Owners of in-ground pools want the floor, the curve at its foot and the walls scrubbed and cleared of leaves, grit and silt, with no electricity in the water. They need a tracked pressure-side pool cleaner: one that drives and cleans on the water from a booster pump, through a floating hose. A consumer brand will sell it and have it made under contract. It is a premium product, so cost matters, but less than years of trouble-free use.

It works under chlorinated water with grit in it, and dries in the sun. It must find its own way out of corners. The owner lifts it out full of water, and empties it without tools and without turning it over. Tracks and brushes must be changed at home with a cross-head screwdriver.

The maker is a plastics moulder with small bar lathes. Assembly is by hand, with no fitting or shimming, and separate left and right tools must earn their place.

| Need | Target or limit |
|---|---|
| Yearly volume | 20,000 |
| Overall size | at most 440 x 440 x 310 mm |
| Dry mass, without hose | at most 6.5 kg |
| Water supply | 2.2 bar, at most 60 l/min |
| Travel on a flat floor | at least 14 m/min |
| Leaving a corner | a turn begins within 30 s |
| Surfaces | floor, curve and walls |
| Debris | wet leaves; stones to 12 mm; silt down to 0.25 mm |
| Debris carried | 20 N |
| Pull on the carrying point | 150 N upward |
| Tug on the hose | 100 N forward |
| Brand's hose connector | bore 18.6 mm; bayonet for two opposite posts 5.2 mm wide, 25.6 mm over their ends, centred 16.5 mm below the stub's top |

The designer's answer:

**Sharing sixty litres a minute**

Everything this cleaner does comes out of one hose, so I start with the water. At 2.2 bar a free jet leaves at √(2 × 220,000 / 1000) = 21 m/s. Three 3 mm jets that lift the debris pass 3 × 7.1 mm² × 21 m/s, or 27 l/min. One 3 mm thrust jet at the rear takes 9 l/min. A water motor with three slots of 2.2 x 2.4 mm, at 16 m/s after hose losses, takes 15 l/min. The sum is 51 of the 60 allowed.

That small remainder decides two things. A second water motor, one for each track, would make steering easy but brings the total to 66 l/min. An upward jet to press the cleaner down with 4 N needs 4 / 21 = 0.19 l/s, or 11 l/min, and brings it to 62. So one motor must drive both tracks, steer, and make the downforce.

**From a fast rotor to slow tracks**

The wheel rims are 166 mm across, and the belt's pitch radius is 83.7 mm. At 30 rpm that gives 15.8 m/min. The rotor is happy near 1,500 rpm, so I need about 50 to 1. Three stages of 43 to 20 teeth give 9.9, and a 15-tooth pinion driving 76 teeth on the wheel gives 5.1.

I estimate 0.062 N m on the rotor when running and 0.13 N m stalled. With a quarter lost in the gears, the cross shaft gets 0.062 × 9.9 × 0.75 = 0.46 N m, and 0.97 N m stalled. If one side takes the whole stall, the pinion's teeth see 0.97 / 0.01125 = 86 N. On a module 1.5 tooth 8 mm wide, with a form factor of 0.29, that is 25 MPa. Acetal yields near 65 MPa and the wheel's ABS near 40, so the motor is its own overload clutch.

The cross shaft lies midway between the axles and passes both side walls. The pinion is too far from the wheel to mesh directly (93 mm between axes, against 68 mm for the two gears), so an idler joins them. Going forward, gears drive only the front wheel. The belt drives the rear one, so the two need no timing.

**Pressing down and turning round**

For downforce, 48-tooth crown wheels on the cross shaft turn two upright spindles at three times its speed, 456 rpm. Each carries a vaned disc 71 mm across in a dome under the belly. The spinning water lowers the pressure there; I estimate 2 N each, still to be tested. They take about 0.22 N m of the cross shaft's 0.46. The other 0.24 × 76/15 gives 1.2 N m at the wheels, or 14 N at the tread before the rollers and idlers take their share.

For steering, five timer stages of 44 to 19 turn a grooved cam once in 67 turns of the cross shaft, which is 26 s. A flat in the groove swings a rocker by 14°. That takes the left drive idler off the front wheel and into a second idler on the rear wheel. The left track then runs backward for about 5 s while the right one runs on. The price is that it always turns the same way, so the hose set needs a swivel, which the brand has yet to confirm, and the idler's teeth enter mesh while moving.

**Tracks, roller and belly**

The tracks are EPDM loops, compression moulded, on fixed centres 182 mm apart. The rims stand 1 mm outside the belt as moulded, which stretches it by 0.7% and is meant to save a tensioner. A ridge on the rim runs between two rows of cogs and keeps the belt from walking off. Each wheel turns on two flooded ball bearings with acetal races, on a glass-filled PBT stub axle.

The scrubbing roller sits ahead of the front wheels, driven from them through an idler. It turns at 30 × 76/26 = 88 rpm, so its tips move at 22 m/min, faster than the cleaner travels, and sweep debris back to the mouth. It is split in two, with a bracket 4 mm thick between the halves. Outboard brushes reach past the cases.

The stretched tread stands about 90 mm below the axles. That leaves 15 mm under the belly. It also means that the roller's blades only just reach the floor. Longer blades would wipe harder, but would lift the tracks of a cleaner that weighs so little in water.

**Getting the leaves out**

The canister is 222 mm from its baskets' floor to the lid's top. Standing on the gearbox, whose top is 137 mm up, it would reach 359 mm and break the height limit. So it goes behind, with a sloping front that clears the gears. A drawer from below would mean turning the cleaner over.

The suction tube is an oval of 55 x 89 mm, the area of a 70 mm bore, which curves back from the mouth to the canister. A coarse basket with 600 micron mesh nests in a fine one with 200 micron mesh. Neither has a bypass, so full baskets choke the suction. The clear lid shows when to empty them; whether the flow lasts to 20 N is open, and if not, the mesh must grow. The thumb button rocks by 11° to free the canister, two sprung catches hold its back edge, and the lid swings open on the coarse basket's lugs.

**Making it**

At 20,000 a year nearly everything is injection moulded. The coloured covers, which sun would fade, are ASA; the black side covers, chassis and wheels are ABS, the other gears acetal, the baskets PP moulded round their mesh panels, and the windows polycarbonate. The shop asks for draft and even walls: 2.8 mm on the body, about 2 mm on ducts. The chassis has a slide for each side wall, because axle bosses, idler pins and case screws all stand there. Tube halves are one moulding used twice; wheels, stub axles and tracks fit either side. Only the roller cases and floats are handed, since their lopsided outlines have two unlike faces. Shafts are 316 stainless, turned from bar; the cross shaft and the spindles hold their gears by cross pins. Bearings, bushes, dowels, O-rings and stainless screws are bought.

Two braided hoses of 10 x 14 mm on barbed tails feed the water motor and the rear jet, bent to no less than 45 mm. There are no cables.

Assembly starts with the chassis, the roller's sleeves on either side of their bracket, and the fascia. The manifold, rear hose and thrust jet are joined and leak-tested on the bench, then screwed in. The gearbox is built in its tray: gears slide into mesh and their pins are pushed in through the end walls. Hubs and a fixed spacer set the end play, so nothing needs shimming. It drops in from above with the feed pipe, which is cemented into the manifold. Then come the downforce discs, suction tube, canister pocket, floats and top cover, the roller's shafts and cases, the wheels and the tracks, and last the canister. At home, two screws free a side cover; with the track and front wheel off, one more frees a side brush. The roller's sleeves can't come out yet: the bracket's boss reaches 2 mm into each core, which can slide outward only about 0.5 mm, so the boss must be shortened.

**What the targets get**

- Size: met, about 400 x 388 x 275 mm over blades, tracks, side covers and lid, within 440 x 440 x 310.
- Mass: 5.5 kg by estimate, within 6.5; to be confirmed on a scale.
- Supply: met, 51 l/min at 2.2 bar.
- Travel: 15.8 m/min at the design speed; to be tested, since it rests on the rotor's estimated torque.
- Corner: the cam comes round in 26 s at that speed; to be tested with it.
- Surfaces: to be tested. Two floats trim the cleaner to about 4 N in water, the rear jet pushes with about 3 N, and the discs supply the grip. The blades' light touch is the weak spot on floors, and the side brushes miss them by 39.5 − 37 = 2.5 mm, so their fins must grow.
- Debris: 12 mm stones pass under the 15 mm belly. The 200 micron mesh holds the silt, but three 2.5 mm air vents in the lid's dome let a little unfiltered water out, so they need the same mesh over them before the silt limit is tested. Lifting stones and wet leaves is to be tested too.
- Debris carried: 20 N, to be tested closed, when the baskets hang from the inlet duct's foot and the lugs, and opened, when the lugs carry all.
- Carrying pull: 150 N at the handle pivots the cover on its middle screws, so the front pair takes 150 × 124.5 / 82 = 228 N, or 114 N each. Over 6.6 mm of full thread that is about 1.3 MPa. The bending of the handle and of the chassis' shelves is to be tested.
- Hose tug: 100 N acts 12.5 mm above the stub's seat and puts about 2 MPa in the stub; the cover round it is to be tested.
- Hose connector: met; the stub is 18.4 mm across in a bore of 18.6, its posts 5.2 mm wide, 25.6 over the ends and 16.5 below the top.
- Volume: the processes suit 20,000 a year. Cost: not costed.

Two risks remain. With so little stretch the belt could jump cogs in a stall: plain EPDM of about 5 MPa holds 84 mm² × 5 × 0.7% = 3 N, against 0.97 × 76/15 / 0.0837 = 59 N, so it needs cords or a tensioner. And acetal ages in strong chlorine. Both, and the idler's moving mesh, need long wet runs before years of use are shown.

design.py (build123d, millimetres) builds the pieces and their assembly, and ends with product, the parts list, where each made piece names the folder of its shop programs. Its other words: bodies: what moves as one, the first standing still; joins: how the copies of a body hold; joints: a tree, each at 0 in the pose drawn; couples: gears, screws, belts and cables; followers: pushed along until they touch; rolls: how it runs on the floor; springs: their two ends; order: each copy with the way it comes from, and how far; show: about six seconds of the product at work; along: threaded on before the wire is fixed; bends: pressed aside as the other moves; carries: the load of its use; yearly: how many are made in a year; spec: the ratings, loads, sizes and flows of such a product; drives: what moves each axis. Part 1 of 4:

FILE: design.py
"""Tracked pressure-side pool cleaner. It drives toward -x; its left side is -y; x = 0 lies midway between the axles."""
import functools
import itertools
import math

from build123d import *


WALL = 2.8  # body mouldings
THIN = 2.0  # baskets, ducts and small housings
DRAFT = math.tan(math.radians(1.0))
SLIGHT = math.tan(math.radians(0.6))  # draft of ribs, bores and long walls
SIDES = (1, -1)  # right, left

# Tracks
AXLE_X, AXLE_Z = 91, 89
BELT_IN, BELT_OUT, BELT_Y, BELT_WIDTH = 82.2, 84.4, 171, 38
RIBS, RIB_FOOT, RIB_TIP, RIB_CHAMFER = 44, 8, 3.6, 5
PIPS, PIP_SIZE = 4, (8, 4, 3.5)  # marks for counting the speed
SPROCKET_TEETH, BELT_TEETH = 52, 88
COG_HEIGHT, COG_FOOT, COG_TIP, COG_WIDTH = 3.2, 4.6, 2.8, 27
BELT_STRETCH, RIDGE, RIDGE_PLAY = 1, 4, 0.5  # the rims stand 1 outside the belt as moulded, and a ridge runs between its two rows of cogs
COVER_Y, COVER_R, COVER_RIM, COVER_CUP, CUP_D, RING_D = 192.5, 81, 5, 14.5, 13.5, 21
SCOOP = [(-42, 74.4, 0.6), (-20, 59.3, 34), (20, 59.3, 34), (42, 74.4, 0.6)]  # finger grips of the side cover
SCOOP_DEPTH = 20
PANEL = [(-90, 69), (-61, 43, 50), (61, 43, 50), (90, 69)]
PANEL_RISE = 1.8

# Top cover: side profiles (x, z) of the deck beside the handle and on the fender's crest
DECK_LOW = [(-168, 90), (-167.2, 115), (-166, 138), (-164.6, 147), (-160.5, 153.5), (-153, 159.5), (-141, 166.5), (-122, 175.5), (-98, 183), (-60, 187), (-12, 187), (26, 185), (46, 186.5), (64, 190), (88, 193), (125, 195), (165, 196)]
DECK_HIGH = [(-164, 90), (-162.8, 125), (-160.5, 155), (-158, 166), (-153.7, 173), (-146.5, 178.5), (-136, 184.3), (-120, 190.3), (-98, 193.3), (-60, 193), (-12, 188.8), (26, 185.3), (46, 186.5), (64, 190), (88, 193), (125, 195), (165, 196)]
DECK_RISE = (58, 136)  # y between which the deck climbs from the one to the other
SIDE_Y, LIP_Y, LIP_DROP, LIP_R, LIP_END = 150, 154.5, 4.8, 3.5, 146
REAR_X, SHELF_Z, BROW_Z = 159, 158, 141.5
WAVE = (62, 132)  # y between which the fascia's top edge climbs from the brow to the shelf
FENDER_SLOTS, FENDER_SLOT = [(-96, 182.5), (119, 184)], (20, 3.4)
REAR_RIBS_Z = (168.5, SHELF_Z + 1)
# Handle rails and lid: x, half width at the shoulder, shoulder height, lean of the side, shoulder radius, crown
CAB = [(-180, 55.5, 160.5, 0.25, 4, 0.4), (-130, 59.5, 188.5, 0.31, 4, 0.4), (-88, 64.5, 210.5, 0.38, 4, 0.6), (-53, 69.5, 226.5, 0.42, 4.5, 1.5), (-10, 75, 243.5, 0.39, 7, 4), (38, 79, 254, 0.37, 10, 5), (66, 80.5, 258.5, 0.36, 12, 5), (88, 81.5, 260.5, 0.36, 13, 4.5), (106, 83.5, 255.5, 0.36, 14, 4), (123, 88.5, 241, 0.36, 15, 4), (142, 96, 219, 0.36, 15, 4), (172, 108, 185, 0.36, 12, 4)]
# Latch tower and the lid's grip: x, half width at the shoulder, shoulder height, crown
HUMP = [(-112, 39, 201.5, 8), (-97, 41.5, 213, 9), (-83, 43.5, 223, 9.5), (-60, 46, 238, 10.5), (-37, 47, 252, 10.5), (-10, 47.5, 265.8, 10), (16, 48, 277, 10)]
HUMP_FLANK = (19, 23)
NOSE = [(-171.5, 0, 300), (-168.5, 54, 16), (-100, 140), (10, 140)]
NOSE_EDGE_Z = 162
TOWER = [(-107, 0, 80), (-99, 39, 28), (-48, 82), (-20, 82)]
TOWER_STEP_Z = 196
WELL_X, WELL_FLOOR, WELL_MOUTH = (-157, -50), 100, (-143, -138)
WELL_FRONT, WELL_BACK = [(37, WELL_FLOOR, 16), (47.5, BROW_Z, 40), (62, 250)], [(37, WELL_FLOOR, 16), (48.5, BROW_Z, 40), (64, 250)]
WELL_DRAINS, WELL_DRAIN_D = [(-126, s * 26) for s in SIDES], 10
SEAM = [(-29, 158), (-69, 270)]  # where the lid meets the cover, in side view
SEAM_GAP = 0.6
POCKET = [(-39, 0), (-39, 94, 4), (20, 132.5, 12), (200, 132.5)]
THROAT = [(-66, 0), (-66, 22, 20), (-52, 52, 4), (0, 52)]  # room for the canister's duct
STUB_X, STUB_Y, STUB_SEAT, STUB_TOP, STUB_D, STUB_NECK, STUB_BORE = -98.5, -80, 194, 223, 18.4, 20, 11.6
STUB_POST_Z, STUB_POST, STUB_COLLAR_Z = 206.5, (5.2, 12.8), 201.5
HANDLE_WEB_X, HANDLE_WEB = (-141, -139.4), [(46, 128), (60, 128), (SIDE_Y, SHELF_Z + 3), (SIDE_Y, 200), (46, 200)]
COVER_SCREWS = [(x, s * y) for x, y in ((-127, 132), (-45, 132), (138, 137.7)) for s in SIDES]

# Release button
BUTTON = [(-100, 0, 70), (-95, 28.5, 12), (-62, 32), (-40, 32)]
BUTTON_FOOT, BUTTON_BACK, BUTTON_HOOK_Z = 214, -60.2, 233
BUTTON_SLOPE, BUTTON_CROWN_R, BUTTON_POINT = 33, 125, (-60, 246.3)
PIVOT_X, PIVOT_D, PIVOT_Y, BUTTON_TILT, BUTTON_LUG = -62, 5, (30.2, 38), 11, (-85, -80, 33)  # it rocks on two trunnions under its hook
LATCH_SCREWS, LATCH_FLOOR, LATCH_THICK = [(-74, s * 37.5) for s in SIDES], 202.4, 2.4
LATCH_SPRING_X, LATCH_SPRING = -86, (6.4, 14, 0.5)  # spring: outside, fitted length, wire

# Fascia
FASCIA_FRONT = [(-169, 0, 900), (-165.5, 118, 200), (-161.5, 148.8, 9), (-128, 149.6)]
FASCIA_BOTTOM, FASCIA_CORNER, FASCIA_TUCK = 78.5, [(130, 75.5, 6), (148.5, 104, 40)], 5
GROOVE_DROP, GROOVE_R, GROOVE_DEPTH = 14, 3.2, 0.9
FRAME = [(0, 83.5, 150), (51, 88.5, 27), (62.5, BROW_Z + 6)]
FRAME_X = -173.5
FASCIA_SCREWS = [(s * 76, 86) for s in SIDES]

# Canister lid
LID_FOOT, LID_LEDGE = 170, [(-45, 187), (26, 185), (64, 190), (100, 194), (175, 196)]
SIDE_WINDOW = [(5, 190), (11.5, 225, 9), (90, 239.5, 10), (131, 196.5, 8), (118, 190)]
TOP_WINDOW = [(-20, 0), (-20, 50), (120, 48, 30), (124, 0, 100)]
GRIP_BACK = [(-14, 280), (12, 240)]
LABEL, LABEL_DEPTH = [(-47, 0), (-47, 32, 3), (-22, 35, 3), (-22, 0)], 0.5
BULGE_X, BULGE_HALF, BULGE_TOP = 166, 38, 214
LEDGE_HALF, LEDGE_TIP, LEDGE_Z, BULKHEAD_X, BULKHEAD_FOOT, TAB_HALF = 26, -63, BUTTON_HOOK_Z - 0.3, -55, 214, 15
LINER_GAP, LINER_BACK, LINER_FLANGE, LID_SEAL, VAULT = 3.3, 144, 118, 2.2, (52, 66, 44, 8)
LINER_SCREWS = [(x, s * 123.5) for x in (34, 136) for s in SIDES]
VENTS, VENT_D = [(88, y) for y in (-10, 0, 10)], 2.5  # air leaves the dome at its highest place
SEAL_LINE, SEAL_WIDTH, BEAD = [(11.7, 104, 6), (33, 112.5, 8), (143.7, 112.5, 6)], 5.6, (1.6, 0.9)
LUG_Y, LUG_WIDTH, LUG_Z, LUG_THICK, LUG_TIP, LID_SWING = 74, 28, 176.8, 3.2, 160.2, 55
CATCH_Y, CATCH_WIDTH, CATCH_Z = 100, 16, 178

# Chassis
HULL_Y, HULL_WALL, FLOOR_Z, FRONT_X, FRONT_TOP, HULL_END, REAR_SILL = 112, 2.5, 14, -137, 92, 157, 52
SHELF_X, PEDESTAL_Z, NOTCH_X = (-135, 150), 170, (-38, 16)
GUSSETS, CORNER_WEB = [(-133.7, 137), (-119.3, 145)], (77, 92)  # x and lower edge; y at the web's foot and top
MOUTH, MOUTH_TOP = (-120, -47, -72, 72, 30), 38
DRAINS, DRAIN_D = [(x, 28) for x in (-48, -16, 16, 48)] + [(s * 48, z) for s in SIDES for z in (76, 108)], 8  # the body floods and drains through these
DOME_R, DOME_Z, SPINDLE_Y = 38, 40, 58
AXLE_SCREW_R, AXLE_SEAT_Y, AXLE_FLANGE = 21, 125, 3.4
GEARBOX_POSTS = [(27, 15), (27, -15), (-115, 91), (-68, -91)]
POCKET_POSTS, POCKET_FLOOR = [(100, 17), (100, -17)], 46.5
MANIFOLD_POSTS = [(-56, 86), (-122, -90)]

# Floats
FLOAT = [(-137, 59, 6), (-44, 59, 4), (-44, 97, 4), (14, 135, 3), (14, 145.5, 3), (-137, 145.5, 4)]

# Wheels and their drive: module and tooth counts
BIG_M, WHEEL_TEETH, PINION_TEETH, DRIVE_IDLER_TEETH, IDLER_TEETH, ROLLER_TEETH = 1.5, 76, 15, 24, 17, 26
DRUM_R, GEAR_Y, WEB_Y, RIM_END = 61, (114, 128.5), 153, 184.5
INNER_BEARING, OUTER_BEARING, TURBINE_BEARING, ROLLER_BEARING = (15, 28, 7), (12, 28, 8), (6, 13, 5), (15, 24, 5)  # 6902, 6001, 686, 6802
BEARINGS_Y, ROLLER_BEARING_Y, SEAT_LAND = (146, 170), 125.8, 4  # the land of each wheel's seat has no draft
SHAFT_Z, FACE, ROLLER_GEAR_Y = 108, 8, 115.5
CHEEKS_Y, CHEEK, END_PLAY, PINION_PIN_Y = (118, 136), 3, 0.3, 131  # pinions and drive idlers lie between these two faces
PINION_Y, PINION_LENGTH = CHEEKS_Y[0] + END_PLAY, CHEEKS_Y[1] - CHEEKS_Y[0] - 2 * END_PLAY
IDLER_SLEEVE, IDLER_WASHER = (10, 12), (5.3, 15, 1.2)  # idlers run on stainless sleeves
SWING, FOLLOWER_REACH, FOLLOWER_PIN, ROCKER_PIN = 14, 28, (5, 40), (12, 26)  # the left drive idler swings on a rocker

# Roller
ROLLER_ANGLE = 209.7  # from the front axle
IDLER_REACH = BIG_M * (WHEEL_TEETH + IDLER_TEETH) / 2
ROLLER_REACH = IDLER_REACH + BIG_M * (IDLER_TEETH + ROLLER_TEETH) / 2
IDLER_X, ROLLER_X = (reach * math.cos(math.radians(ROLLER_ANGLE)) - AXLE_X for reach in (IDLER_REACH, ROLLER_REACH))
IDLER_Z, ROLLER_Z = (reach * math.sin(math.radians(ROLLER_ANGLE)) + AXLE_Z for reach in (IDLER_REACH, ROLLER_REACH))
BLADES, BLADE_R, BLADE_ROOT, BLADE_TIP, SLEEVE_R, CORE_R, SLEEVE_Y = 12, 39.5, 2.8, 1.6, 21.5, 18, (5, 107)
SLEEVE_HOLES, SLEEVE_HOLE_D, SLEEVE_ROW, SLEEVE_STRETCH = 4, 3, 5.4, 0.6
FINS, FIN_R, FIN_THICK, BRUSH_R, BRUSH_BORE, BRUSH_Y = 24, 37, 1.5, 27, 15.5, (129, 150.5)
HEX, HEX_Y, JOURNAL_D, JOURNAL_END, ROLLER_CLIP_Y = 8, (5, 138), 6, 0.2, 113.3
BRUSH_THREAD, SPINDLE_THREAD = (5, 0.8, 4.2, 11, 15), (4, 0.7, 3.3, 7, 9.5)  # diameter, pitch, tap drill, tapped and drilled depth
BRUSH_WEB_Y, BRUSH_WEB = HEX_Y[1] + 0.3, 2.7
NOSE_R, CASE_Y, CASE_WALL, IDLER_PIN_BORE, CASE_SLEEVE = 24, 128, 2.4, 5.2, 13
CASE_SCREWS = [(-133, 25), (-108, 23)]
BRACKET_THICK, BRACKET_SCREWS_Z = 4, (47, 67)

# Gearbox: three stages of 2.15 down to the cross shaft, and five of 2.32 on to the steering cam
SMALL_M, SMALL_TEETH, LARGE_TEETH, GEAR_FACE = 1, 20, 43, 7
TIMER_SMALL, TIMER_LARGE, TIMER_FACE, TIMER_PITCH = 19, 44, 3.6, 4.4
STAGE, STEP_RATIO, TIMER_RATIO = SMALL_M * (SMALL_TEETH + LARGE_TEETH) / 2, LARGE_TEETH / SMALL_TEETH, TIMER_LARGE / TIMER_SMALL
SHAFT_D, PIN_D, RUN, SHAFT_ENDS = 8, 3, 0.25, (-141.5, 136.5)
DRIVE_PLANES, TIMER_PLANES = (80, 88, 96), [74 + k * TIMER_PITCH for k in range(5)]
DRIVE_ROOM, TIMER_ROOM, ROOM_R, TUNNEL_R, BOX_WALL, END_WALL, FLANGE, LEAD_IN = (79, 104.1), (73.5, 104.1), 26.5, 18.5, 2.5, 3.6, 3, 0.8
DRIVE_PINS, TIMER_PIN, TIMER_SPACER = (76.6, 30), (71.4, 35), 7  # where each lay pin starts, and its length
BOX_SCREWS = [(-46, 68.5), (-27, -63.5), (27, 66.5), (27, -63.5)]  # the first holds the water motor's lug
OUTPUT_PIN_Y, TIMER_PIN_Y, BUSH = 84, 69, (10, 15, 10)  # bush: outside, flange, length
BEVEL_FACE, CROWN, BEVEL_PINION, CROWN_ROOM = 7, (48, 21.5, 17), (16, 36, 31.5), (45, 55)  # teeth, and the hub's end and cross pin from the cones' apex
CROWN_RIM, BEVEL_RIM, CROWN_MEET = 3, 1.5, -12  # depth of each blank under its pitch cone; where the crown wheel's bore is narrowest
SPINDLE_Z, SPINDLE_PIN_Z, SPINDLE_SEAT, SPINDLE_TUBE, DOWNFORCE_VANES = (28, 82.5), 42.9, BEVEL_PINION[1] + 1.2, 62, 8
CAM_R, CAM_RIB, CAM_DISC, CAM_PLAY = 19, 2.2, 96, 0.3  # the groove's middle line, its walls, and the y at which its floor begins
CLIP = (6, 12, 0.7)

# Water motor
TURBINE_X, TURBINE_SPLIT, TURBINE_FLOOR, TURBINE_DOME = -3 * STAGE, 64, 72.6, 54
ROTOR_R, ROTOR_BORE, VANES, CHAMBER_R, GALLERY_R, NECK_R, DOME_BOSS = 27, 5.9, 12, 28, (30.5, 38), 11.2, 9  # the pinion passes the neck's seat
NOZZLES, NOZZLE_R, NOZZLE_SLOT = 3, 23, (2.2, 2.4)
TURBINE_BEARINGS_Y, TURBINE_BARB_ANGLE, TURBINE_SHAFT_Y, PINION_SEAT = (50.5, 73), 134, (50.5, 87.5), 5

# Vacuum tube: an oval of the area of a 70 mm bore, in three lengths
OVAL = (27.5, 44.5)
TUBE_X, TUBE_Z, TUBE_R, TUBE_ANGLE, DUCT_SEAL = -77, 52, 175, 38, 2
TUBE_EAR_Y, TUBE_EAR_Z, TUBE_EAR = 53, 12, 2.6  # the ear for its screw, above its foot
DUCT_TOP, DUCT_TILT, CLEAR_R, CLEAR_ANGLE, PLATE = (-10, 196), 52, 140, 28, 2.2
# Plumbing
GALLERY_WIDTH, MANIFOLD_WALL, JETS, JET_BORE = 9, 2.4, [(-57, 0), (-80, 36.5), (-80, -36.5)], 3
HOSE, HOSE_BEND, BARB_LENGTH, BARB_BORE, CLAMP = (10, 14), 45, 16, 6.4, (14.5, 7)
PIPE_D, PIPE_TOP, SPIGOT_D, SPIGOT_END, BRANCH_ANGLE, BRANCH_TIP = 19, 186, 18, 168, 116, 30
REAR_BARB_X, REAR_BARB_Z = -18, 46.3
VALVE_X, VALVE_FOOT, VALVE_Z, JET_Z, STEM_D = 143, 71.5, 96, 122, 11
JET_SEAT, JET_THREAD, NUT_X, NUT_SQUARE, NUT_RELIEF, JET_TIP, JET_AIM = 151, 16, 164.6, 20, 2.5, 176, 25
VALVE_EARS = [(s * 17, 109) for s in SIDES]

# Rear grille
GRILLE_X, PILLAR_X, PILLAR_HALF, GRILLE_TOP = 157, 164, 38, 169.4
LATTICE_Y, LATTICE_Z, LATTICE_PITCH, LATTICE_COUNT, LATTICE_SLOPE = 46, 60, (12, 11.5), (4, 7), 0.16
GRILLE_SCREWS = [(151.8, 60), (151.8, 140)]
CATCH_SCREW_Z, CATCH_THICK, CATCH_NOSE = 160, 1.5, 3.6
STOP_X, STOP_Y = 149.4, 50  # ribs that keep the canister forward, under its hook

# Baskets
BASKET_TOP, BASKET_KINK, BASKET_FLOOR = (14.4, 146, 106), 149, (87, 136, 95, 52)  # front, rear, half width, height
SADDLE, RIM_Z, RIM_X = [(30, 40), (18.6, 140, 4)], 165.4, 6
FOOT_X, FOOT_HALF, FOOT_THICK = -30, 45.5, 3.4  # the inlet duct's foot, welded under the coarse basket's rim against its front wall
FOOT_GUSSET_Y, FOOT_GUSSET_THICK = 39, 2.8
BRACE_Y, BRACE_END, BRACE_THICK = 20, 50, 1.6  # two ribs brace the coarse basket's front wall on its saddle, behind the foot
NEST, COLLAR, COLLAR_FOOT = 7, THIN + 0.15, 140  # the coarse basket leaves 5 all round for silt; its collar shuts that room and centres the fine one
BASKET_WINDOWS = [[(55, 132, 2), (71.5, 132, 2), (72, 99, 1.5), (55, 121, 2)], [(79.3, 132, 2), (99.7, 132, 2), (100.3, 111), (99.7, 64, 1.2), (97, 64, 1.2), (79.3, 88, 2), (78.8, 111)], [(107.3, 132, 2), (126.5, 132, 2), (127, 112), (122, 64, 2), (107.3, 64, 2), (106.7, 111)]]
SIDE_MESH, SLOPE_MESH, BACK_MESH = [(52.5, 134.5), (129, 134.5), (129, 112), (124, 61.5), (95.5, 61.5), (52.5, 120)], (44, 86), (44, 60)
FINE_MESH, COARSE_MESH = 0.3, 0.6  # thickness of the cloths with openings of 200 and 600 microns
SLOPE_MESH_Z, BACK_MESH_Z, MESH_Y, MESH_LAP = 99, 96, 62.5, 2.5
BARB_X, BARB_Z, BARB = (50, 116), 152, 0.75


# ---------------------------------------------------------------- shapes that many pieces use

def polar(radius, degrees):
    return radius * math.cos(math.radians(degrees)), radius * math.sin(math.radians(degrees))


def outline(points, at=Plane.XY, inset=0.0):
    """A closed line through corners (u, v) or (u, v, radius), moved inward by inset."""
    spots = [Vector(*p[:2]) for p in points]
    way = math.copysign(1, sum(a.cross(b).Z for a, b in zip(spots, spots[1:] + spots[:1])))
    bends = []
    for k, p in enumerate(spots):
        a, b = (p - spots[k - 1]).normalized(), (spots[(k + 1) % len(spots)] - p).normalized()
        p += Vector(-a.Y - b.Y, a.X + b.X) * (way * inset / (1 + a.dot(b)))
        turn = math.atan2(a.cross(b).Z, a.dot(b))
        if len(points[k]) > 2 and abs(turn) > 1e-6:
            radius = max(points[k][2] - inset * math.copysign(1, turn * way), 0.3)
            reach = radius * math.tan(abs(turn) / 2)
            bends.append([p - a * reach, p + (b - a).normalized() * (radius / math.cos(turn / 2) - radius), p + b * reach])
        else:
            bends.append([p])
    edges = []
    for bend, following in zip(bends, bends[1:] + bends[:1]):
        if len(bend) == 3:
            edges.append(Edge.make_three_point_arc(*bend))
        if (following[0] - bend[-1]).length > 1e-4:
            edges.append(Edge.make_line(bend[-1], following[0]))
    return at * Wire(edges)


def slab(points, *levels, at=Plane.XY, smooth=False):
    """An outline drawn through levels, each a height or (height, inset): an extrusion, with draft or chamfers."""
    levels = [v if isinstance(v, tuple) else (v, 0) for v in levels]
    wires = [outline(points, at.offset(height), inset) for height, inset in levels]
    if len(levels) == 2 and levels[0][1] == levels[1][1]:
        return Solid.extrude(Face(wires[0]), at.z_dir * (levels[1][0] - levels[0][0]))
    return Solid.make_loft(wires, ruled=not smooth)


def across(points, y0, y1, inset=0.0):
    """A side profile (x, z), extruded from y0 to y1."""
    return slab(points, (-y0, inset), (-y1, inset), at=Plane.XZ)


def turned(points, at=Plane.XY):
    """A profile (r, z), revolved about the z of at."""
    return at * Solid.revolve(Face(outline(points, Plane.XZ)), 360, Axis.Z)


def rod(d, start, end, at=Plane.XY, draft=0.0):
    """A round pin of diameter d at start, which narrows by draft toward its end."""
    return turned([(0, start), (d / 2, start), (d / 2 - draft * abs(end - start), end), (0, end)], at)


def block(x0, x1, y0, y1, z0, z1):
    return Solid.make_box(abs(x1 - x0), abs(y1 - y0), abs(z1 - z0), Plane((min(x0, x1), min(y0, y1), min(z0, z1))))


def box(u0, u1, v0, v1, radius=0):
    return [(u, v, radius)[:3 if radius else 2] for u, v in ((u0, v0), (u1, v0), (u1, v1), (u0, v1))]


def plan(half):
    """An outline (x, y) from its half on the right side."""
    half = [p for p in half if p[1] or len(p) > 2]
    return half + [(p[0], -p[1], *p[2:]) for p in half[::-1] if p[1]]


def front(half):
    """An outline (y, z) from its half on the right side."""
    return half + [(-p[0], *p[1:]) for p in half[::-1] if p[0]]


def pair(shape):
    """A feature and its mirror image on the other side."""
    return [shape, shape.mirror(Plane.XZ)]


def strap(a, b, radius):
    """An outline with round ends about two points."""
    a, b = Vector(*a), Vector(*b)
    along = (b - a).normalized() * radius
    side = Vector(-along.Y, along.X)
    return [(p.X, p.Y, radius) for p in (a - along - side, b + along - side, b + along + side, a - along + side)]


def upright(x, y, z=0):
    return Plane((x, y, z))


def sideways(x, z, side=1, y=0):
    """A frame whose z points out of that side of the robot, from y; its x points to the rear."""
    return Plane((x, side * y, z), x_dir=(1, 0, 0), z_dir=(0, side, 0))


def lengthways(y, z, x=0, way=1):
    return Plane((x, y, z), x_dir=(0, 1, 0), z_dir=(way, 0, 0))


def blend(value, span):
    share = min(max((abs(value) - span[0]) / (span[1] - span[0]), 0), 1)
    return (1 - math.cos(math.pi * share)) / 2


def row_at(table, x):
    """The table's row at x, on smooth curves through its rows."""
    k = max(0, min(len(table) - 2, sum(row[0] <= x for row in table) - 1))
    before, a, b, after = table[max(k - 1, 0)], table[k], table[k + 1], table[min(k + 2, len(table) - 1)]
    step = b[0] - a[0]
    t = (x - a[0]) / step
    return [(1 + 2 * t) * (1 - t) ** 2 * p + t * t * (3 - 2 * t) * q + step * t * (1 - t) * ((1 - t) * (q - o) / (b[0] - before[0]) - t * (r - p) / (after[0] - a[0]))
            for o, p, q, r in zip(before[1:], a[1:], b[1:], after[1:])]


def steps(start, end, count):
    return [start + (end - start) * k / (count - 1) for k in range(count)]


def curve_face(points, closing, at):
    """A smooth curve through points, closed by straight lines through further corners."""
    spots = [Vector(*p) for p in (points[-1], *closing, points[0])]
    curve = Edge.make_spline([Vector(*p) for p in points])
    return at * Face(Wire([curve, *(Edge.make_line(a, b) for a, b in zip(spots, spots[1:]))]))


def behind(line, shift=0.0, reach=400):
    """All that lies to the rear of a slanted line (x, z), moved rearward by shift."""
    a, b = Vector(*line[0]), Vector(*line[1])
    a, b = a + (a - b).normalized() * reach + Vector(shift, 0), b + (b - a).normalized() * reach + Vector(shift, 0)
    return across([(a.X, a.Y), (b.X, b.Y), (3 * reach, b.Y), (3 * reach, a.Y)], -reach, reach)


# ---------------------------------------------------------------- the body's outer form; t moves it inward

def deck_profile(y, t):
    rise = blend(y, DECK_RISE)
    spots = [Vector(*a) + (Vector(*b) - Vector(*a)) * rise for a, b in zip(DECK_LOW, DECK_HIGH)]
    ways = [(spots[min(k + 1, len(spots) - 1)] - p).normalized() + (p - spots[max(k - 1, 0)]).normalized() if 0 < k < len(spots) - 1 else None for k, p in enumerate(spots)]
    ways[0], ways[-1] = Vector(0, 1), Vector(1, 0)
    spots = [p + Vector(w.Y, -w.X).normalized() * t for p, w in zip(spots, ways)]
    run = [sum(math.dist(a, b) for a, b in zip(DECK_HIGH[:k], DECK_HIGH[1:k + 1])) for k in range(len(spots))]
    corner = Vector(spots[-1].X, spots[0].Y)
    return Plane.XZ.offset(-y) * Wire([Edge.make_spline(spots, parameters=run), Edge.make_line(spots[-1], corner), Edge.make_line(corner, spots[0])])


def deck_plan(half, radius):
    return plan([(-200, half), (REAR_X - 0.3, half, radius), (REAR_X + 0.7, 110)])


@functools.cache
def deck(t):
    """Deck and fenders; outside, a rolled lip stands over each track."""
    solid = Solid.make_loft([deck_profile(y, t) for y in steps(-LIP_Y, LIP_Y, 15)])
    if t:
        return (solid & slab(deck_plan(SIDE_Y, 7), (80, t - (SHELF_Z - 80) * DRAFT), (210, t + (210 - SHELF_Z) * DRAFT))).solid()
    solid = solid.fillet(LIP_R, [e for e in solid.edges() if abs(e.center().Y) > LIP_Y - 0.1 and e.length > 380])
    relief = Solid.extrude(Face(deck_profile(SIDE_Y, LIP_DROP)).translate((0, 0, -0.01)), (0, 20, 0))
    return (solid.cut(*pair(relief)) & slab(deck_plan(LIP_Y + 2, 13), (80, (80 - SHELF_Z) * DRAFT), (210, (210 - SHELF_Z) * DRAFT))).solid()


@functools.cache
def cab(t, start, end, foot):
    """The handle's rails and the lid's arch: one flowing body."""
    sections = []
    for x in steps(start, end, round((end - start) / 13)):
        half, top, lean, radius, crown = row_at(CAB, x)
        sink = t * math.hypot(1, (row_at(CAB, x + 1)[1] - row_at(CAB, x - 1)[1]) / 2)
        half += sink * lean - t * math.hypot(1, lean)
        top -= sink
        sections.append(outline(front([(half + lean * (top - foot), foot), (half, top, max(radius - t, 1)), (0, top + 1.6 * crown, 0.36 * half ** 2 / crown / 1.6)]), Plane.YZ.offset(x)))
    return Solid.make_loft(sections)


@functools.cache
def hump(t, start, end, foot):
    """The latch tower and, behind the seam, the lid's grip."""
    sections = []
    for x in steps(start, end, 7):
        half, top, crown = row_at(HUMP, x)
        wide, low = half + HUMP_FLANK[0], top - HUMP_FLANK[1]
        sections.append(outline(front([(wide + 2, foot), (wide, low), (half, top, 9), (0, top + crown, 85)]), Plane.YZ.offset(x), t * 1.1))
    return Solid.make_loft(sections)


def well(t):
    """The hand's room behind the handle, open to the front under it."""
    return Solid.make_loft([outline(front(half), Plane((x - t * (k == 0), 0, BROW_Z), x_dir=(0, 1, 0), z_dir=(1, 0, 2 * DRAFT * (k == 0))).shift_origin((x - t * (k == 0) + 2 * DRAFT * (k == 0) * BROW_Z, 0, 0)), -t)
                            for k, (x, half) in enumerate(zip(WELL_X, (WELL_FRONT, WELL_BACK)))], ruled=True)


def pocket_room(t):
    return slab(plan(POCKET), (80, -t + (SHELF_Z - 80) * DRAFT), (290, -t - (290 - SHELF_Z) * DRAFT))


def button_room(t, foot=BUTTON_FOOT):
    """The button's opening, with a little more room at its nose."""
    return slab(plan([(x - 0.5, *rest) for x, *rest in BUTTON]), (foot - t, -0.5 - t), (260, -1.2 - t))


@functools.cache
def cover_form(t):
    low = 92 - t
    nose = slab(plan(NOSE), (low - 1, t - 3), (NOSE_EDGE_Z - t / 2, t + 1), (NOSE_EDGE_Z + 3 - t / 2, t + 1.8), (NOSE_EDGE_Z + 14 - t / 2, t + 11), (270, t + 13))
    rails = cab(t, -178, -25, 130) & nose
    tower = hump(t, -110, -24, low) & slab(plan(TOWER), (low + 1, t - 2.6), (TOWER_STEP_Z - t / 2, t - 0.8), (TOWER_STEP_Z + 1.5 - t / 2, t), (208 - t / 2, t + 0.6), (212 - t / 2, t + 1.7), (222 - t / 2, t + 7), (280, t + 9))
    mound = turned([(0, 150), (50 - t, 150), (49 - t, STUB_SEAT - 37 - t * 0.8), (20.5 - t * 0.8, STUB_SEAT - 9 - t * 0.6, 14 + t), (18.4 - t, STUB_SEAT + 0.3 - t, 3.4 - t), (0, STUB_SEAT + 0.3 - t)], upright(STUB_X, STUB_Y))
    scallop = rod(34 + 2 * t, 240, STUB_SEAT - t, upright(STUB_X, STUB_Y), 2.5 * DRAFT)
    form = deck(t).fuse(rails).fuse(mound).cut(well(t)).fuse(tower)
    return form.cut(scallop).cut(button_room(t)).cut(pocket_room(t)).clean().solids().sort_by(SortBy.VOLUME)[-1]


def brow(y):
    """Height of the seam between top cover and fascia."""
    return BROW_Z + (SHELF_Z - BROW_Z) * blend(y, WAVE)


def under_brow(x0, x1, drop=0.0):
    """All that lies under that seam, moved down by drop."""
    wave = Edge.make_spline([Vector(y, brow(y) - drop) for y in steps(*WAVE, 7)], [Vector(1, 0), Vector(1, 0)])
    back = wave.mirror(Plane.YZ)
    spots = [wave @ 1, Vector(260, SHELF_Z - drop), Vector(260, 0), Vector(-260, 0), Vector(-260, SHELF_Z - drop), back @ 1]
    edges = [wave, *(Edge.make_line(a, b) for a, b in zip(spots, spots[1:])), back, Edge.make_line(back @ 0, wave @ 0)]
    return Solid.extrude(Plane.YZ.offset(x0) * Face(Wire(edges)), (x1 - x0, 0, 0))


def before_pouch(shift=0.0):
    """All that lies under the handle and ahead of the well's floor."""
    return across([(-260, 0), (WELL_MOUTH[1] + shift, 0), (WELL_MOUTH[1] + shift, WELL_FLOOR - 6), (WELL_MOUTH[0] + shift, BROW_Z), (-260, BROW_Z)], -70, 70)


def under_cover():
    """What is trimmed from the top cover's skirts; the well hangs lower."""
    return under_brow(-260, 260).fuse(block(-70, 260, -100, 100, 0, PEDESTAL_Z), block(-60, REAR_X - 8, -144, 144, 0, PEDESTAL_Z)).cut(slab(box(-150, -72, -56, 56), 95, 170).cut(before_pouch())).clean()


def behind_seam(shift=0.0):
    return behind(SEAM, shift) & block(-100, 260, -100, 100, 186, 300)


def throat(t=0.0):
    return slab(plan(THROAT), (PEDESTAL_Z - 1, -0.5 - t), (BUTTON_FOOT - 6, -1.2 - t)).fuse(block(-57 - t, -30, -38 - t, 38 + t, BUTTON_FOOT - 7, 238)).clean()


def fender_slot(x, z, t=0.0):
    long, high = (size / 2 + t for size in FENDER_SLOT)
    return block(x - long, x + long, SIDE_Y - 4, SIDE_Y + 60, z - high, z + high)


def boss(x, y, start, end, screw=4.2):
    """A screw boss that stands from a wall at end, with its tip at start."""
    return rod(2.1 * screw, start, end, upright(x, y), -SLIGHT)


def pilot(at, screw, depth):
    """The cored hole for a thread-forming screw, from the face at."""
    return rod(0.82 * screw, -0.5, depth, at, SLIGHT)


def make_top_cover():
    with BuildPart() as cover:
        add(cover_form(0))
        add(cover_form(WALL), mode=Mode.SUBTRACT)
        add([under_cover(), behind_seam(), throat()], mode=Mode.SUBTRACT)
        add([slot for x, z in FENDER_SLOTS for slot in pair(fender_slot(x, z))], mode=Mode.SUBTRACT)
        for z in REAR_RIBS_Z:
            add(pair(slab([(REAR_X - 14, SIDE_Y - 1), (REAR_X - 13, SIDE_Y + 1.6), (REAR_X + 1.2, SIDE_Y + 1.6, 7), (REAR_X + 1.8, POCKET[-1][1] + 1), (REAR_X - 1, POCKET[-1][1] + 1), (REAR_X - 1.5, SIDE_Y - 1, 6)], z - 1, z + 1)))
        add(pair(slab(box(LIP_END, LIP_END + 3, REAR_RIBS_Z[0] + 3, DECK_HIGH[-1][1] - 3), (0.8 - SIDE_Y, 0), (0.8 - LIP_Y, 0.2), at=Plane.XZ)))
        # Bosses for the screws that come up through the chassis
        add([cover_boss(x, y) & deck(WALL / 2) for x, y in COVER_SCREWS])
        add([pilot(upright(x, y, PEDESTAL_Z), 4.2, row_at(DECK_HIGH[5:], x)[0] - PEDESTAL_Z - 2.6) for x, y in COVER_SCREWS], mode=Mode.SUBTRACT)
        # Webs lead the handle's pull from the well to the front screws
        web = slab(HANDLE_WEB, -150, -130, at=Plane.YZ) & slab(box(*HANDLE_WEB_X, 0, LIP_Y), (120, 0), (200, -80 * SLIGHT))
        add([side & cover_form(WALL / 2) for side in pair(web.solid())])
        # The inlet stub's hole has a flat that keys it
        add(stub_hole(), mode=Mode.SUBTRACT)
        add([rod(WELL_DRAIN_D, WELL_FLOOR - WALL - 1, WELL_FLOOR + 9, upright(x, y), -DRAFT) for x, y in WELL_DRAINS], mode=Mode.SUBTRACT)
        # The button comes up from below, into notches for its trunnions and lugs; the latch bracket shuts it in
        add([latch_boss(x, y) & hump(WALL / 2, -110, -24, 190) for x, y in LATCH_SCREWS])
        add([pilot(upright(x, y, LATCH_FLOOR), 3.5, 22) for x, y in LATCH_SCREWS], mode=Mode.SUBTRACT)
        add([button_room(0.02, BUTTON_FOOT - WALL - 0.5) & block(-120, -45, -50, 50, 200, BUTTON_FOOT + 0.5), *button_notches()], mode=Mode.SUBTRACT)
    return cover.part


def cover_boss(x, y):
    """In the narrow rear arms, the boss grows out of the inner wall."""
    if x < 0:
        return boss(x, y, PEDESTAL_Z, 200)
    inner, outer = math.copysign(POCKET[-1][1] + 1.5, y), y + math.copysign(4, y)
    return slab([(x - 3.9, inner), (x + 3.9, inner), (x + 3.9, outer, 3.8), (x - 3.9, outer, 3.8)], (PEDESTAL_Z, 0), (200, -0.32))


def latch_boss(x, y):
    """It grows out of the wall round the button."""
    inner, outer = y - math.copysign(4, y), y + math.copysign(3.6, y)
    return slab([(x - 3.6, inner), (x + 3.6, inner), (x + 3.6, outer, 3.5), (x - 3.6, outer, 3.5)], (LATCH_FLOOR, 0), (245, -0.45))


def stub_hole():
    return rod(STUB_NECK + 0.4, STUB_SEAT - WALL - 0.5, STUB_SEAT + 1, upright(STUB_X, STUB_Y)) & block(STUB_X - 9.2, STUB_X + 20, -100, -60, 150, 220)


def button_notches():
    half, low = PIVOT_D / 2 + 0.15, BUTTON_FOOT - WALL - 0.5
    trunnions = across([(PIVOT_X - half - 0.1, low), (PIVOT_X + half + 0.1, low), (PIVOT_X + half, BUTTON_FOOT + half, half - 0.05), (PIVOT_X - half, BUTTON_FOOT + half, half - 0.05)], -PIVOT_Y[1], PIVOT_Y[1])
    return [trunnions, slab(box(BUTTON_LUG[0] - 0.8, BUTTON_LUG[1] + 1, -BUTTON_LUG[2] - 1, BUTTON_LUG[2] + 1), (low, -0.1), (BUTTON_FOOT + THIN, 0))]


def button_frame():
    return Plane((BUTTON_POINT[0], 0, BUTTON_POINT[1]), x_dir=(0, 1, 0), z_dir=(polar(1, BUTTON_SLOPE)[0], 0, polar(1, BUTTON_SLOPE)[1]))


def button_form(t):
    """Crowned like the tower, with a rounded nose and a dish for the thumb."""
    crown = rod(2 * (BUTTON_CROWN_R - t), -80, 30, button_frame() * Pos(0, -BUTTON_CROWN_R))
    nose = slab(plan(BUTTON), (BUTTON_FOOT - t, t), (255, t + 0.7))
    dish = Solid.make_loft([outline([(-24, -16, 9), (0, -18.5, 60), (24, -16, 9), (25.5, 14, 8), (0, 17, 70), (-25.5, 14, 8)], button_frame() * Pos(0, -depth - t / 2, -23) * Rot(-90, 0, 0), inset - t)
                            for depth, inset in ((-1, -1.5), (3.5, 1), (6, 4), (7.2 + t / 2, 7.5))])
    form = (nose & crown).solid()
    if not t:
        form = form.fillet(2.6, [e for e in form.edges() if min((e @ 0).Z, (e @ 1).Z) > BUTTON_FOOT + 1 and e.center().X < BUTTON[-1][0] - 1 and abs(e.tangent_at(0.5).Z) < 0.9 and abs(e.center().Y) > 1 or e.center().X < BUTTON[0][0] + 4 and e.center().Z > BUTTON_FOOT + 1 and abs(e.tangent_at(0.5).Z) < 0.5])
    return form.cut(dish).cut(behind([(BUTTON_BACK - t, BUTTON_FOOT), (BUTTON_BACK - t - 40 * SLIGHT, BUTTON_FOOT + 40)]))


def make_release_button():
    """A thumb in the dish rocks it: the nose sinks, and the hook swings forward off the lid's ledge."""
    seat = LATCH_FLOOR + LATCH_SPRING[1]
    fin = slab(front([(2.3, seat - 3.5), (2.55, seat), (4, seat), (4.2, seat + 12)]), -1, 1, at=Plane.YZ) & rib(-6, 6, seat + 12, seat - 4, 1.5).rotate(Axis.Z, 90)
    with BuildPart() as button:
        add(button_form(0))
        add(button_form(THIN), mode=Mode.SUBTRACT)
        # The rear wall's lower edge is the hook
        add(slab(front([(LEDGE_HALF + 2, 200), (LEDGE_HALF + 1.6, BUTTON_HOOK_Z)]), LEDGE_TIP - 0.6, 0, at=Plane.YZ), mode=Mode.SUBTRACT)
        # Trunnions, lugs that stop it flush, and a cross of fins that seats the spring
        add(pair(rod(PIVOT_D, *PIVOT_Y, sideways(PIVOT_X, BUTTON_FOOT))))
        add(pair(block(*BUTTON_LUG[:2], BUTTON_LUG[2] - 4.5, BUTTON_LUG[2], BUTTON_FOOT, BUTTON_FOOT + THIN)))
        add([(Pos(LATCH_SPRING_X, 0) * Rot(0, 0, turn) * fin) & button_form(THIN / 2).fuse(block(-95, -75, -9, 9, 200, BUTTON_FOOT)) for turn in (0, 90)])
    return button.part


@functools.cache
def fascia_form(t):
    """The bumper, which tucks in toward its lower edge."""
    sections = []
    for z in steps(70, 165, 6):
        tuck = FASCIA_TUCK * ((z - 132) / 54) ** 2
        sections.append(outline(plan([(p[0] + tuck * (p[0] < -130) + t * (p[0] > -130) * 2, *p[1:]) for p in FASCIA_FRONT]), upright(0, 0, z), t))
    corners = front([(0, FASCIA_BOTTOM, 2000), *FASCIA_CORNER, (SIDE_Y + 3, 175)])
    return (Solid.make_loft(sections) & slab(corners, (-180, t + 0.5), (-120, t - 0.5), at=Plane.YZ)).solid()


def frame_form(t):
    """The raised frame round the opening under the handle."""
    return slab(front(FRAME), (FRAME_X + t, t + 10), (FRAME_X + 1 + t, t + 6.5), (FRAME_X + 3.2 + t, t + 3.2), (FRAME_X + 6.5 + t, t + 0.6), (FRAME_X + 11 + t, t - 1), (FRAME_X + 16 + t, t - 2), at=Plane.YZ, smooth=True)


def tunnel(t):
    return slab(front(WELL_FRONT), (FRAME_X - 1, -t - 2.5), (FRAME_X + 2.5, -t - 0.7), (-130, -t), at=Plane.YZ)


def drum_room(x, margin=3):
    return rod(2 * (DRUM_R + margin), HULL_Y + 1, 200, sideways(x, AXLE_Z))


def groove():
    """A round flute, which follows the seam from the frame to the corner."""
    spots = []
    for y in steps(WAVE[0] - 6, SIDE_Y - 4, 11):
        point, normal = min(fascia_form(0).find_intersection_points(Axis((0, y, brow(y) - GROOVE_DROP), (-1, 0, 0))), key=lambda hit: hit[0].X)
        spots.append(point + normal * (GROOVE_R - GROOVE_DEPTH))
    path = Edge.make_spline([*spots, spots[-1] + Vector(3, 10, 0)])
    return Solid.sweep(Face(Wire.make_circle(GROOVE_R, Plane(path @ 0, z_dir=path % 0))), Wire([path]))


def fascia_reach():
    """How far back the fascia runs: to the well in the middle, to the chassis below, round the corners at the sides."""
    corners = pair(across([(-200, 60), (-150, 60), (-150, 100), (-136, 160), (-200, 160)], 69, 160))
    return before_pouch(-0.3).cut(block(-300, 0, -80, 80, -1, 90)).fuse(*corners, block(-200, FRONT_X - 4, -110, 110, 30, 90)).clean()

def make_fascia():
    with BuildPart() as fascia:
        add(fascia_form(0).cut(*pair(groove())).fuse(frame_form(0)).cut(tunnel(0)))
        add(fascia_form(WALL).fuse(frame_form(WALL)).cut(tunnel(WALL)), mode=Mode.SUBTRACT)
        add(under_brow(-200, -120, 0.2), mode=Mode.INTERSECT)
        add(fascia_reach(), mode=Mode.INTERSECT)
        add(pair(drum_room(-AXLE_X)), mode=Mode.SUBTRACT)
        # Bosses that stand on the chassis' front wall
        add([rod(8.8, FRONT_X - 0.1, -170, lengthways(y, z), -SLIGHT) & fascia_form(WALL / 2) for y, z in FASCIA_SCREWS])
        add([pilot(lengthways(y, z, FRONT_X - 0.1, -1), 4.2, 22.5) for y, z in FASCIA_SCREWS], mode=Mode.SUBTRACT)
    return fascia.part


def skirt(t):
    """The lid's foot, which fills the pocket up to the deck."""
    top = Solid.extrude(curve_face([(x, z - t) for x, z in LID_LEDGE], [(175, 150), (-45, 150)], Plane.XZ.offset(150)), (0, 300, 0))
    foot = [(-60, 0), (-60, 80.4), *POCKET[2:3], (REAR_X + 0.6, POCKET[-1][1], 5), (REAR_X + 0.6, 0)]
    return slab(plan(foot), (160 - t, t + 0.6), (200, t + 1.1)) & top


def lid_plan(t):
    return slab(box(-90, REAR_X - 0.5, -125, 125, 4), (150, t - 0.2), (280, t + 1.4))


def bulge(t):
    """The lid's share of the pillar on the rear face."""
    return slab(plan([(130, 0), (130, BULGE_HALF + 6), (BULGE_X - 3, BULGE_HALF, 8), (BULGE_X + 1, 0, 150)]), (160 - t, t), (BULGE_TOP - 14, t + 1.5), (BULGE_TOP - 4 - t / 2, t + 4), (BULGE_TOP + 2 - t, t + 7.5))


@functools.cache
def lid_form(t, longer=0.0):
    grip = hump(t, -75, 14, 205).cut(behind(GRIP_BACK, longer))
    return (cab(t, -76, 170, 176) & lid_plan(t)).fuse(skirt(t)).fuse(bulge(t)).fuse(grip).clean().solid()


def side_window():
    return slab(SIDE_WINDOW, (-70, 0.8), (-125, -0.8), at=Plane.XZ).cut(skirt(-0.3))


def top_window():
    grip = hump(-0.5, -75, 15, 203).cut(hump(WALL + 0.4, -76, 16, 198)).cut(behind(GRIP_BACK, 0.5))
    return slab(plan(TOP_WINDOW), (225, 0), (275, -1.5)).cut(grip)


def skirt_windows():
    """The basket's lugs hook through the tall ones, and the rear catches click into the others."""
    return [w for y, width, z, high in ((LUG_Y, LUG_WIDTH + 1, LUG_Z - 0.05, 10), (CATCH_Y, CATCH_WIDTH + 2, CATCH_Z, 7)) for w in pair(block(REAR_X - 5, REAR_X + 2, y - width / 2, y + width / 2, z, z + high))]


def tab_window():
    return block(BULKHEAD_X - 2, BULKHEAD_X + 2.6, -TAB_HALF - 1, TAB_HALF + 1, BULKHEAD_FOOT + 3, BULKHEAD_FOOT + 8)


def ledge(y):
    """A rib on which the button's hook lies; its ramp pushes the button aside as the canister drops in."""
    top, back = LEDGE_Z, BULKHEAD_X + 1
    nose = across([(back, top - 9), (back - 2, top - 9), (LEDGE_TIP, top - 1), (LEDGE_TIP, top), (BUTTON_BACK + 0.2, top), (back - 1.2, top + 8), (back, top + 8)], y - 2, y + 2)
    stay = block(-70, back, y - 2, y + 2, top, 260) & behind(SEAM, SEAM_GAP) & hump(WALL / 2, -75, 14, 205)
    return nose.fuse(stay).clean() & slab(box(-75, -50, y - 1, y + 1), (top - 10, 0), (260, -0.4))


def make_lid_shell():
    with BuildPart() as lid:
        add(lid_form(0))
        add(lid_form(WALL, 0.06), mode=Mode.SUBTRACT)
        add(behind(SEAM, SEAM_GAP) & block(-100, 200, -150, 150, LID_FOOT, 300), mode=Mode.INTERSECT)
        add([*pair(side_window()), top_window(), *skirt_windows()], mode=Mode.SUBTRACT)
        add(slab(plan(LABEL), 245, 280).cut(hump(LABEL_DEPTH, -75, 14, 205)), mode=Mode.SUBTRACT)
        # A bulkhead under the grip carries the ledges, and has a window for the basket's latch
        add(slab(box(BULKHEAD_X, BULKHEAD_X + 2.2, -30.5, 30.5), (BULKHEAD_FOOT, 0), (260, -0.5)) & hump(WALL / 2, -75, 14, 205))
        add(tab_window(), mode=Mode.SUBTRACT)
        add([ledge(y) for y in steps(2 - LEDGE_HALF, LEDGE_HALF - 2, 5)])
        add(across([(LEDGE_TIP, LEDGE_Z), (LEDGE_TIP, LEDGE_Z - 1), (LEDGE_TIP + 2.1, LEDGE_Z - 3.4), (LEDGE_TIP + 2.7, LEDGE_Z - 3.4), (LEDGE_TIP + 2.7, LEDGE_Z)], 2 - LEDGE_HALF, LEDGE_HALF - 2))  # the bar across their tips
        add([boss(x, y, LID_FOOT + 2.2, 200, 3.5) & skirt(WALL / 2) for x, y in LINER_SCREWS])
        add([pilot(upright(x, y, LID_FOOT + 2.2), 3.5, row_at(LID_LEDGE, x)[0] - LID_FOOT - 4.6) for x, y in LINER_SCREWS], mode=Mode.SUBTRACT)
    return lid.part


# ---------------------------------------------------------------- gears

def tooth_line(module, teeth, at=Plane.XY, thin=0.0):
    """Involute teeth, 20 degrees, with fully rounded roots and backlash for grit; the first points along x."""
    pitch = module * teeth / 2
    base, tip, foot, root = pitch * math.cos(math.radians(20)), pitch + module - thin, pitch - 0.9 * module - thin, pitch - 1.3 * module - thin
    involute = lambda r: math.tan(math.acos(base / r)) - math.acos(base / r)
    half = lambda r: math.degrees((math.pi / 2 - 0.15) / teeth - thin / pitch + involute(pitch) - involute(max(r, base)))
    start = max(foot, base)
    edges = []
    for k in range(teeth):
        spot = lambda r, side, k=k: Vector(*polar(r, 360 * k / teeth + side * half(r)))
        middle = (2 * start + tip) / 3
        edges += [Edge.make_three_point_arc(spot(start, -1), spot(middle, -1), spot(tip, -1)), Edge.make_line(spot(tip, -1), spot(tip, 1)), Edge.make_three_point_arc(spot(tip, 1), spot(middle, 1), spot(start, 1))]
        edges += [Edge.make_three_point_arc(spot(foot, 1), spot(root, 0, k + 0.5), spot(foot, -1, k + 1))]
        if start > foot:
            edges += [Edge.make_line(spot(start, 1), spot(foot, 1)), Edge.make_line(spot(foot, -1, k + 1), spot(start, -1, k + 1))]
    return at * Wire(edges)


def spur(module, teeth, start, end):
    """A ring of teeth; a long one narrows toward start, for draft."""
    if abs(end - start) <= 8:
        return Solid.extrude(Face(tooth_line(module, teeth, Plane.XY.offset(start))), (0, 0, end - start))
    return Solid.make_loft([tooth_line(module, teeth, Plane.XY.offset(start), SLIGHT * abs(end - start)), tooth_line(module, teeth, Plane.XY.offset(end))], ruled=True)


def ring(inner, outer, start, end, at=Plane.XY, draft=0.0):
    """A tube between two radii, whose wall thins by draft toward its end."""
    lean = draft * abs(end - start)
    return turned([(inner, start), (outer, start), (outer - lean, end), (inner + lean, end)], at)


def tapped_hole(thread, at):
    """A thread at its major diameter, and the tap drill's hole beyond it."""
    d, _, core, depth, drilled = thread
    return turned([(0, -1), (d / 2, -1), (d / 2, depth), (core / 2, depth), (core / 2, drilled), (0, drilled + 0.3 * core)], at)


def hexagon(flats):
    return [polar(flats / math.sqrt(3), 60 * k) for k in range(6)]


def round_about(shape, count, first=0.0):
    return [shape.rotate(Axis.Z, first + 360 * k / count) for k in range(count)]


def rib(r0, r1, root, tip, thick):
    """A radial rib along x, which thins from its root to its tip."""
    lean = SLIGHT * abs(tip - root)
    return slab([(-thick / 2, root), (thick / 2, root), (thick / 2 - lean, tip), (lean - thick / 2, tip)], r0, r1, at=Plane.YZ)


# ---------------------------------------------------------------- tracks; the z of each piece points outward

PITCH_R = 2 * AXLE_X / (BELT_TEETH - SPROCKET_TEETH) * SPROCKET_TEETH / math.pi


def on_belt(share):
    """The place at that share of the loop from the top of the rear wheel: x along the belt, y outward from the wheel's centre."""
    run, arc = share % 1 * (4 * AXLE_X + 2 * math.pi * PITCH_R), math.pi * PITCH_R
    half, run = divmod(run, 2 * AXLE_X + arc)
    return Rot(0, 0, 180 * half) * Pos(AXLE_X - min(run, 2 * AXLE_X), 0) * Rot(0, 0, 180 * max(run - 2 * AXLE_X, 0) / arc)


def stadium(radius):
    return box(-AXLE_X - radius, AXLE_X + radius, -radius, radius, radius)


def make_track():
    """Drawn as moulded: the wheels stretch it by 0.7%."""
    half = BELT_WIDTH / 2
    tread = slab([(-RIB_FOOT / 2, BELT_OUT - 0.4), (RIB_FOOT / 2, BELT_OUT - 0.4), (RIB_TIP / 2, AXLE_Z), (-RIB_TIP / 2, AXLE_Z)], -half, half)
    tread &= slab(plan([(BELT_IN, half - 0.3), (BELT_OUT + 0.5, half - 0.3), (AXLE_Z + 0.5, half - RIB_CHAMFER)]), -5, 5, at=Plane.YZ)
    cog = slab([(-COG_FOOT / 2, BELT_IN + 0.2), (-COG_TIP / 2, BELT_IN - COG_HEIGHT), (COG_TIP / 2, BELT_IN - COG_HEIGHT), (COG_FOOT / 2, BELT_IN + 0.2)], RIDGE / 2 + RIDGE_PLAY, COG_WIDTH / 2)
    pip = block(-1, PIP_SIZE[0] - 1, BELT_OUT - 0.8, BELT_OUT + PIP_SIZE[2], -PIP_SIZE[1] / 2, PIP_SIZE[1] / 2)
    with BuildPart() as track:
        with BuildSketch():
            SlotCenterToCenter(2 * AXLE_X, 2 * BELT_OUT)
            SlotCenterToCenter(2 * AXLE_X, 2 * BELT_IN, mode=Mode.SUBTRACT)
        extrude(amount=half, both=True)
        add([on_belt(k / RIBS) * tread for k in range(RIBS)])
        add([on_belt(k / BELT_TEETH) * row for k in range(BELT_TEETH) for row in (cog, cog.mirror(Plane.XY))])
        add([on_belt(k / PIPS + 4.55 / RIBS) * pip for k in range(PIPS)])
    return track.part


def make_wheel():
    """Gear, drum, web and sprocket rim in one; z is the distance from the robot's middle."""
    rim, hub, hub_end = BELT_IN + BELT_STRETCH, OUTER_BEARING[1] / 2 - 0.04, BEARINGS_Y[1] + OUTER_BEARING[2]
    lean, inside, web, floor = SLIGHT * (BELT_Y - WEB_Y), BIG_M * WHEEL_TEETH / 2 - 4, WEB_Y + 3.2, rim - COG_HEIGHT - 0.3
    gap = [(rim + 0.5, -COG_FOOT / 2 - 0.7), (rim + 0.5, COG_FOOT / 2 + 0.7), (floor, COG_TIP / 2 + 0.3), (floor, -COG_TIP / 2 - 0.3)]
    grooves = [slab(gap, (BELT_Y + s * RIDGE / 2, 0), (end + s * 0.1, -lean)) for s, end in zip(SIDES, (RIM_END, WEB_Y))]
    with BuildPart() as wheel:
        add(spur(BIG_M, WHEEL_TEETH, *GEAR_Y))
        add(rod(2 * inside, GEAR_Y[0] - 1, GEAR_Y[1] + 1, draft=SLIGHT), mode=Mode.SUBTRACT)
        # The drum steps out from the gear and is hollow from the outer side
        add(turned([(inside - 1.5, GEAR_Y[1]), (DRUM_R - 1.5, GEAR_Y[1]), (DRUM_R, WEB_Y, 1.5), (rim - lean, WEB_Y, 1), (rim, BELT_Y), (rim - lean, RIM_END), (floor - 1.5, RIM_END), (floor - 1.8, web, 1.5),
                    (DRUM_R - 3, web, 2), (DRUM_R - 4.4, GEAR_Y[1] + 3), (inside - 3, GEAR_Y[1] + 3), (hub + 16, BEARINGS_Y[0] + 3), (hub + 3.5, BEARINGS_Y[0] + 3), (hub + 3, hub_end), (hub + 0.5, hub_end), (hub + 0.06, hub_end - 0.5), (hub, BEARINGS_Y[1] + SEAT_LAND), (hub, BEARINGS_Y[1]),
                    (hub - 0.9, BEARINGS_Y[1]), (hub - 1.1, WEB_Y), (hub, WEB_Y), (hub, WEB_Y - SEAT_LAND), (hub + 0.06, BEARINGS_Y[0] + 0.5), (hub + 0.5, BEARINGS_Y[0]), (hub + 15, BEARINGS_Y[0]), (inside - 3.5, GEAR_Y[1])]))
        add([cut for groove in grooves for cut in round_about(groove, SPROCKET_TEETH, 90)], mode=Mode.SUBTRACT)
        spoke = rib(hub + 2, floor - 1.2, GEAR_Y[1], hub_end - 2, 3) & turned([(hub + 2, BEARINGS_Y[0] + 1.5), (hub + 15.5, BEARINGS_Y[0] + 1.5), (inside - 3, GEAR_Y[1] + 1.5), (DRUM_R - 3, GEAR_Y[1] + 1.5), (DRUM_R - 1.5, WEB_Y + 1.5), (floor - 1, WEB_Y + 1.5), (floor - 1, RIM_END), (hub + 2, RIM_END)])
        add(round_about(spoke, 8))
    return wheel.part


def scoops(t):
    return round_about(slab(SCOOP, (-2 if t else 3, -t), (-SCOOP_DEPTH + 3 - t / 2, 0.7 - t), (-SCOOP_DEPTH - t, 2.4 - t / 2)), 2)


def side_cover_form(t):
    edge = [(-COVER_RIM - t, t), (-2.6 - t / 2, t + 0.2), (-1.2 - t * 0.8, t + 1.2), (-0.9 - t, t + 3.2), (-t, t + 5)]
    swell = slab(PANEL, (-0.5 - t, t - 0.8), (PANEL_RISE + 0.3 - t, t + 1.6)) & slab([(67.5, -0.2 - t), (40, PANEL_RISE - t), (40, -6), (67.5, -6)], -100, 100, at=Plane.YZ)
    return slab(stadium(COVER_R), *edge).fuse(*round_about(swell.solid(), 2)).clean()


def make_side_cover():
    with BuildPart() as cover:
        add(side_cover_form(0))
        add(side_cover_form(3), mode=Mode.SUBTRACT)
        add(scoops(3))
        add(scoops(0), mode=Mode.SUBTRACT)
        for s in SIDES:
            at = upright(s * AXLE_X, 0)
            add(turned([(0, -2), (CUP_D / 2 + 2.7, -2), (CUP_D / 2 + 2.2, -COVER_CUP + 1), (8, -COVER_CUP), (0, -COVER_CUP)], at))
            add(turned([(0, 1), (CUP_D / 2 + 1.5, 1), (CUP_D / 2, -0.5), (CUP_D / 2 - 0.2, -COVER_CUP + 3), (3.4, -COVER_CUP + 3), (3.4, -COVER_CUP - 1), (0, -COVER_CUP - 1)], at), mode=Mode.SUBTRACT)
            add(ring(RING_D / 2 - 1.4, RING_D / 2, 0.5, -1.2, at, 0.15), mode=Mode.SUBTRACT)
    return cover.part


def third_corner(a, reach_a, b, reach_b):
    """The point at these distances from a and b, to the left of the line from a to b."""
    span = math.dist(a, b)
    x, z = polar(reach_a, direction(a, b) + math.degrees(math.acos((span ** 2 + reach_a ** 2 - reach_b ** 2) / (2 * span * reach_a))))
    return a[0] + x, a[1] + z


def direction(a, b):
    return math.degrees(math.atan2(b[1] - a[1], b[0] - a[0]))


# Each pinion drives its front wheel through an idler; the track drives the rear wheel. Swung back, the left idler meets a second one on the rear wheel, and that track reverses
SHAFT, FRONT_AXLE, REAR_AXLE = (0, SHAFT_Z), (-AXLE_X, AXLE_Z), (AXLE_X, AXLE_Z)
PINION_REACH, WHEEL_REACH = (BIG_M * (teeth + DRIVE_IDLER_TEETH) / 2 for teeth in (PINION_TEETH, WHEEL_TEETH))
DRIVE_IDLER = third_corner(SHAFT, PINION_REACH, FRONT_AXLE, WHEEL_REACH)
SWUNG_IDLER = tuple(a + b for a, b in zip(SHAFT, polar(PINION_REACH, direction(SHAFT, DRIVE_IDLER) + SWING)))
REVERSE_IDLER = third_corner(REAR_AXLE, WHEEL_REACH, SWUNG_IDLER, BIG_M * DRIVE_IDLER_TEETH)
FIXED_IDLERS = [(*DRIVE_IDLER, 1), (*REVERSE_IDLER, -1)]
FOLLOWER_ANGLE = direction((0, 0), third_corner((-STAGE, 0), CAM_R, (0, 0), FOLLOWER_REACH))
FOLLOWER_ENDS = [polar(FOLLOWER_REACH, FOLLOWER_ANGLE + swing) for swing in (0, SWING)]
ROCKER_IDLER = polar(PINION_REACH, direction(SHAFT, DRIVE_IDLER) - FOLLOWER_ANGLE)


def axle_screws():
    return [polar(AXLE_SCREW_R, 60 * k) for k in (0, 2, 4)]
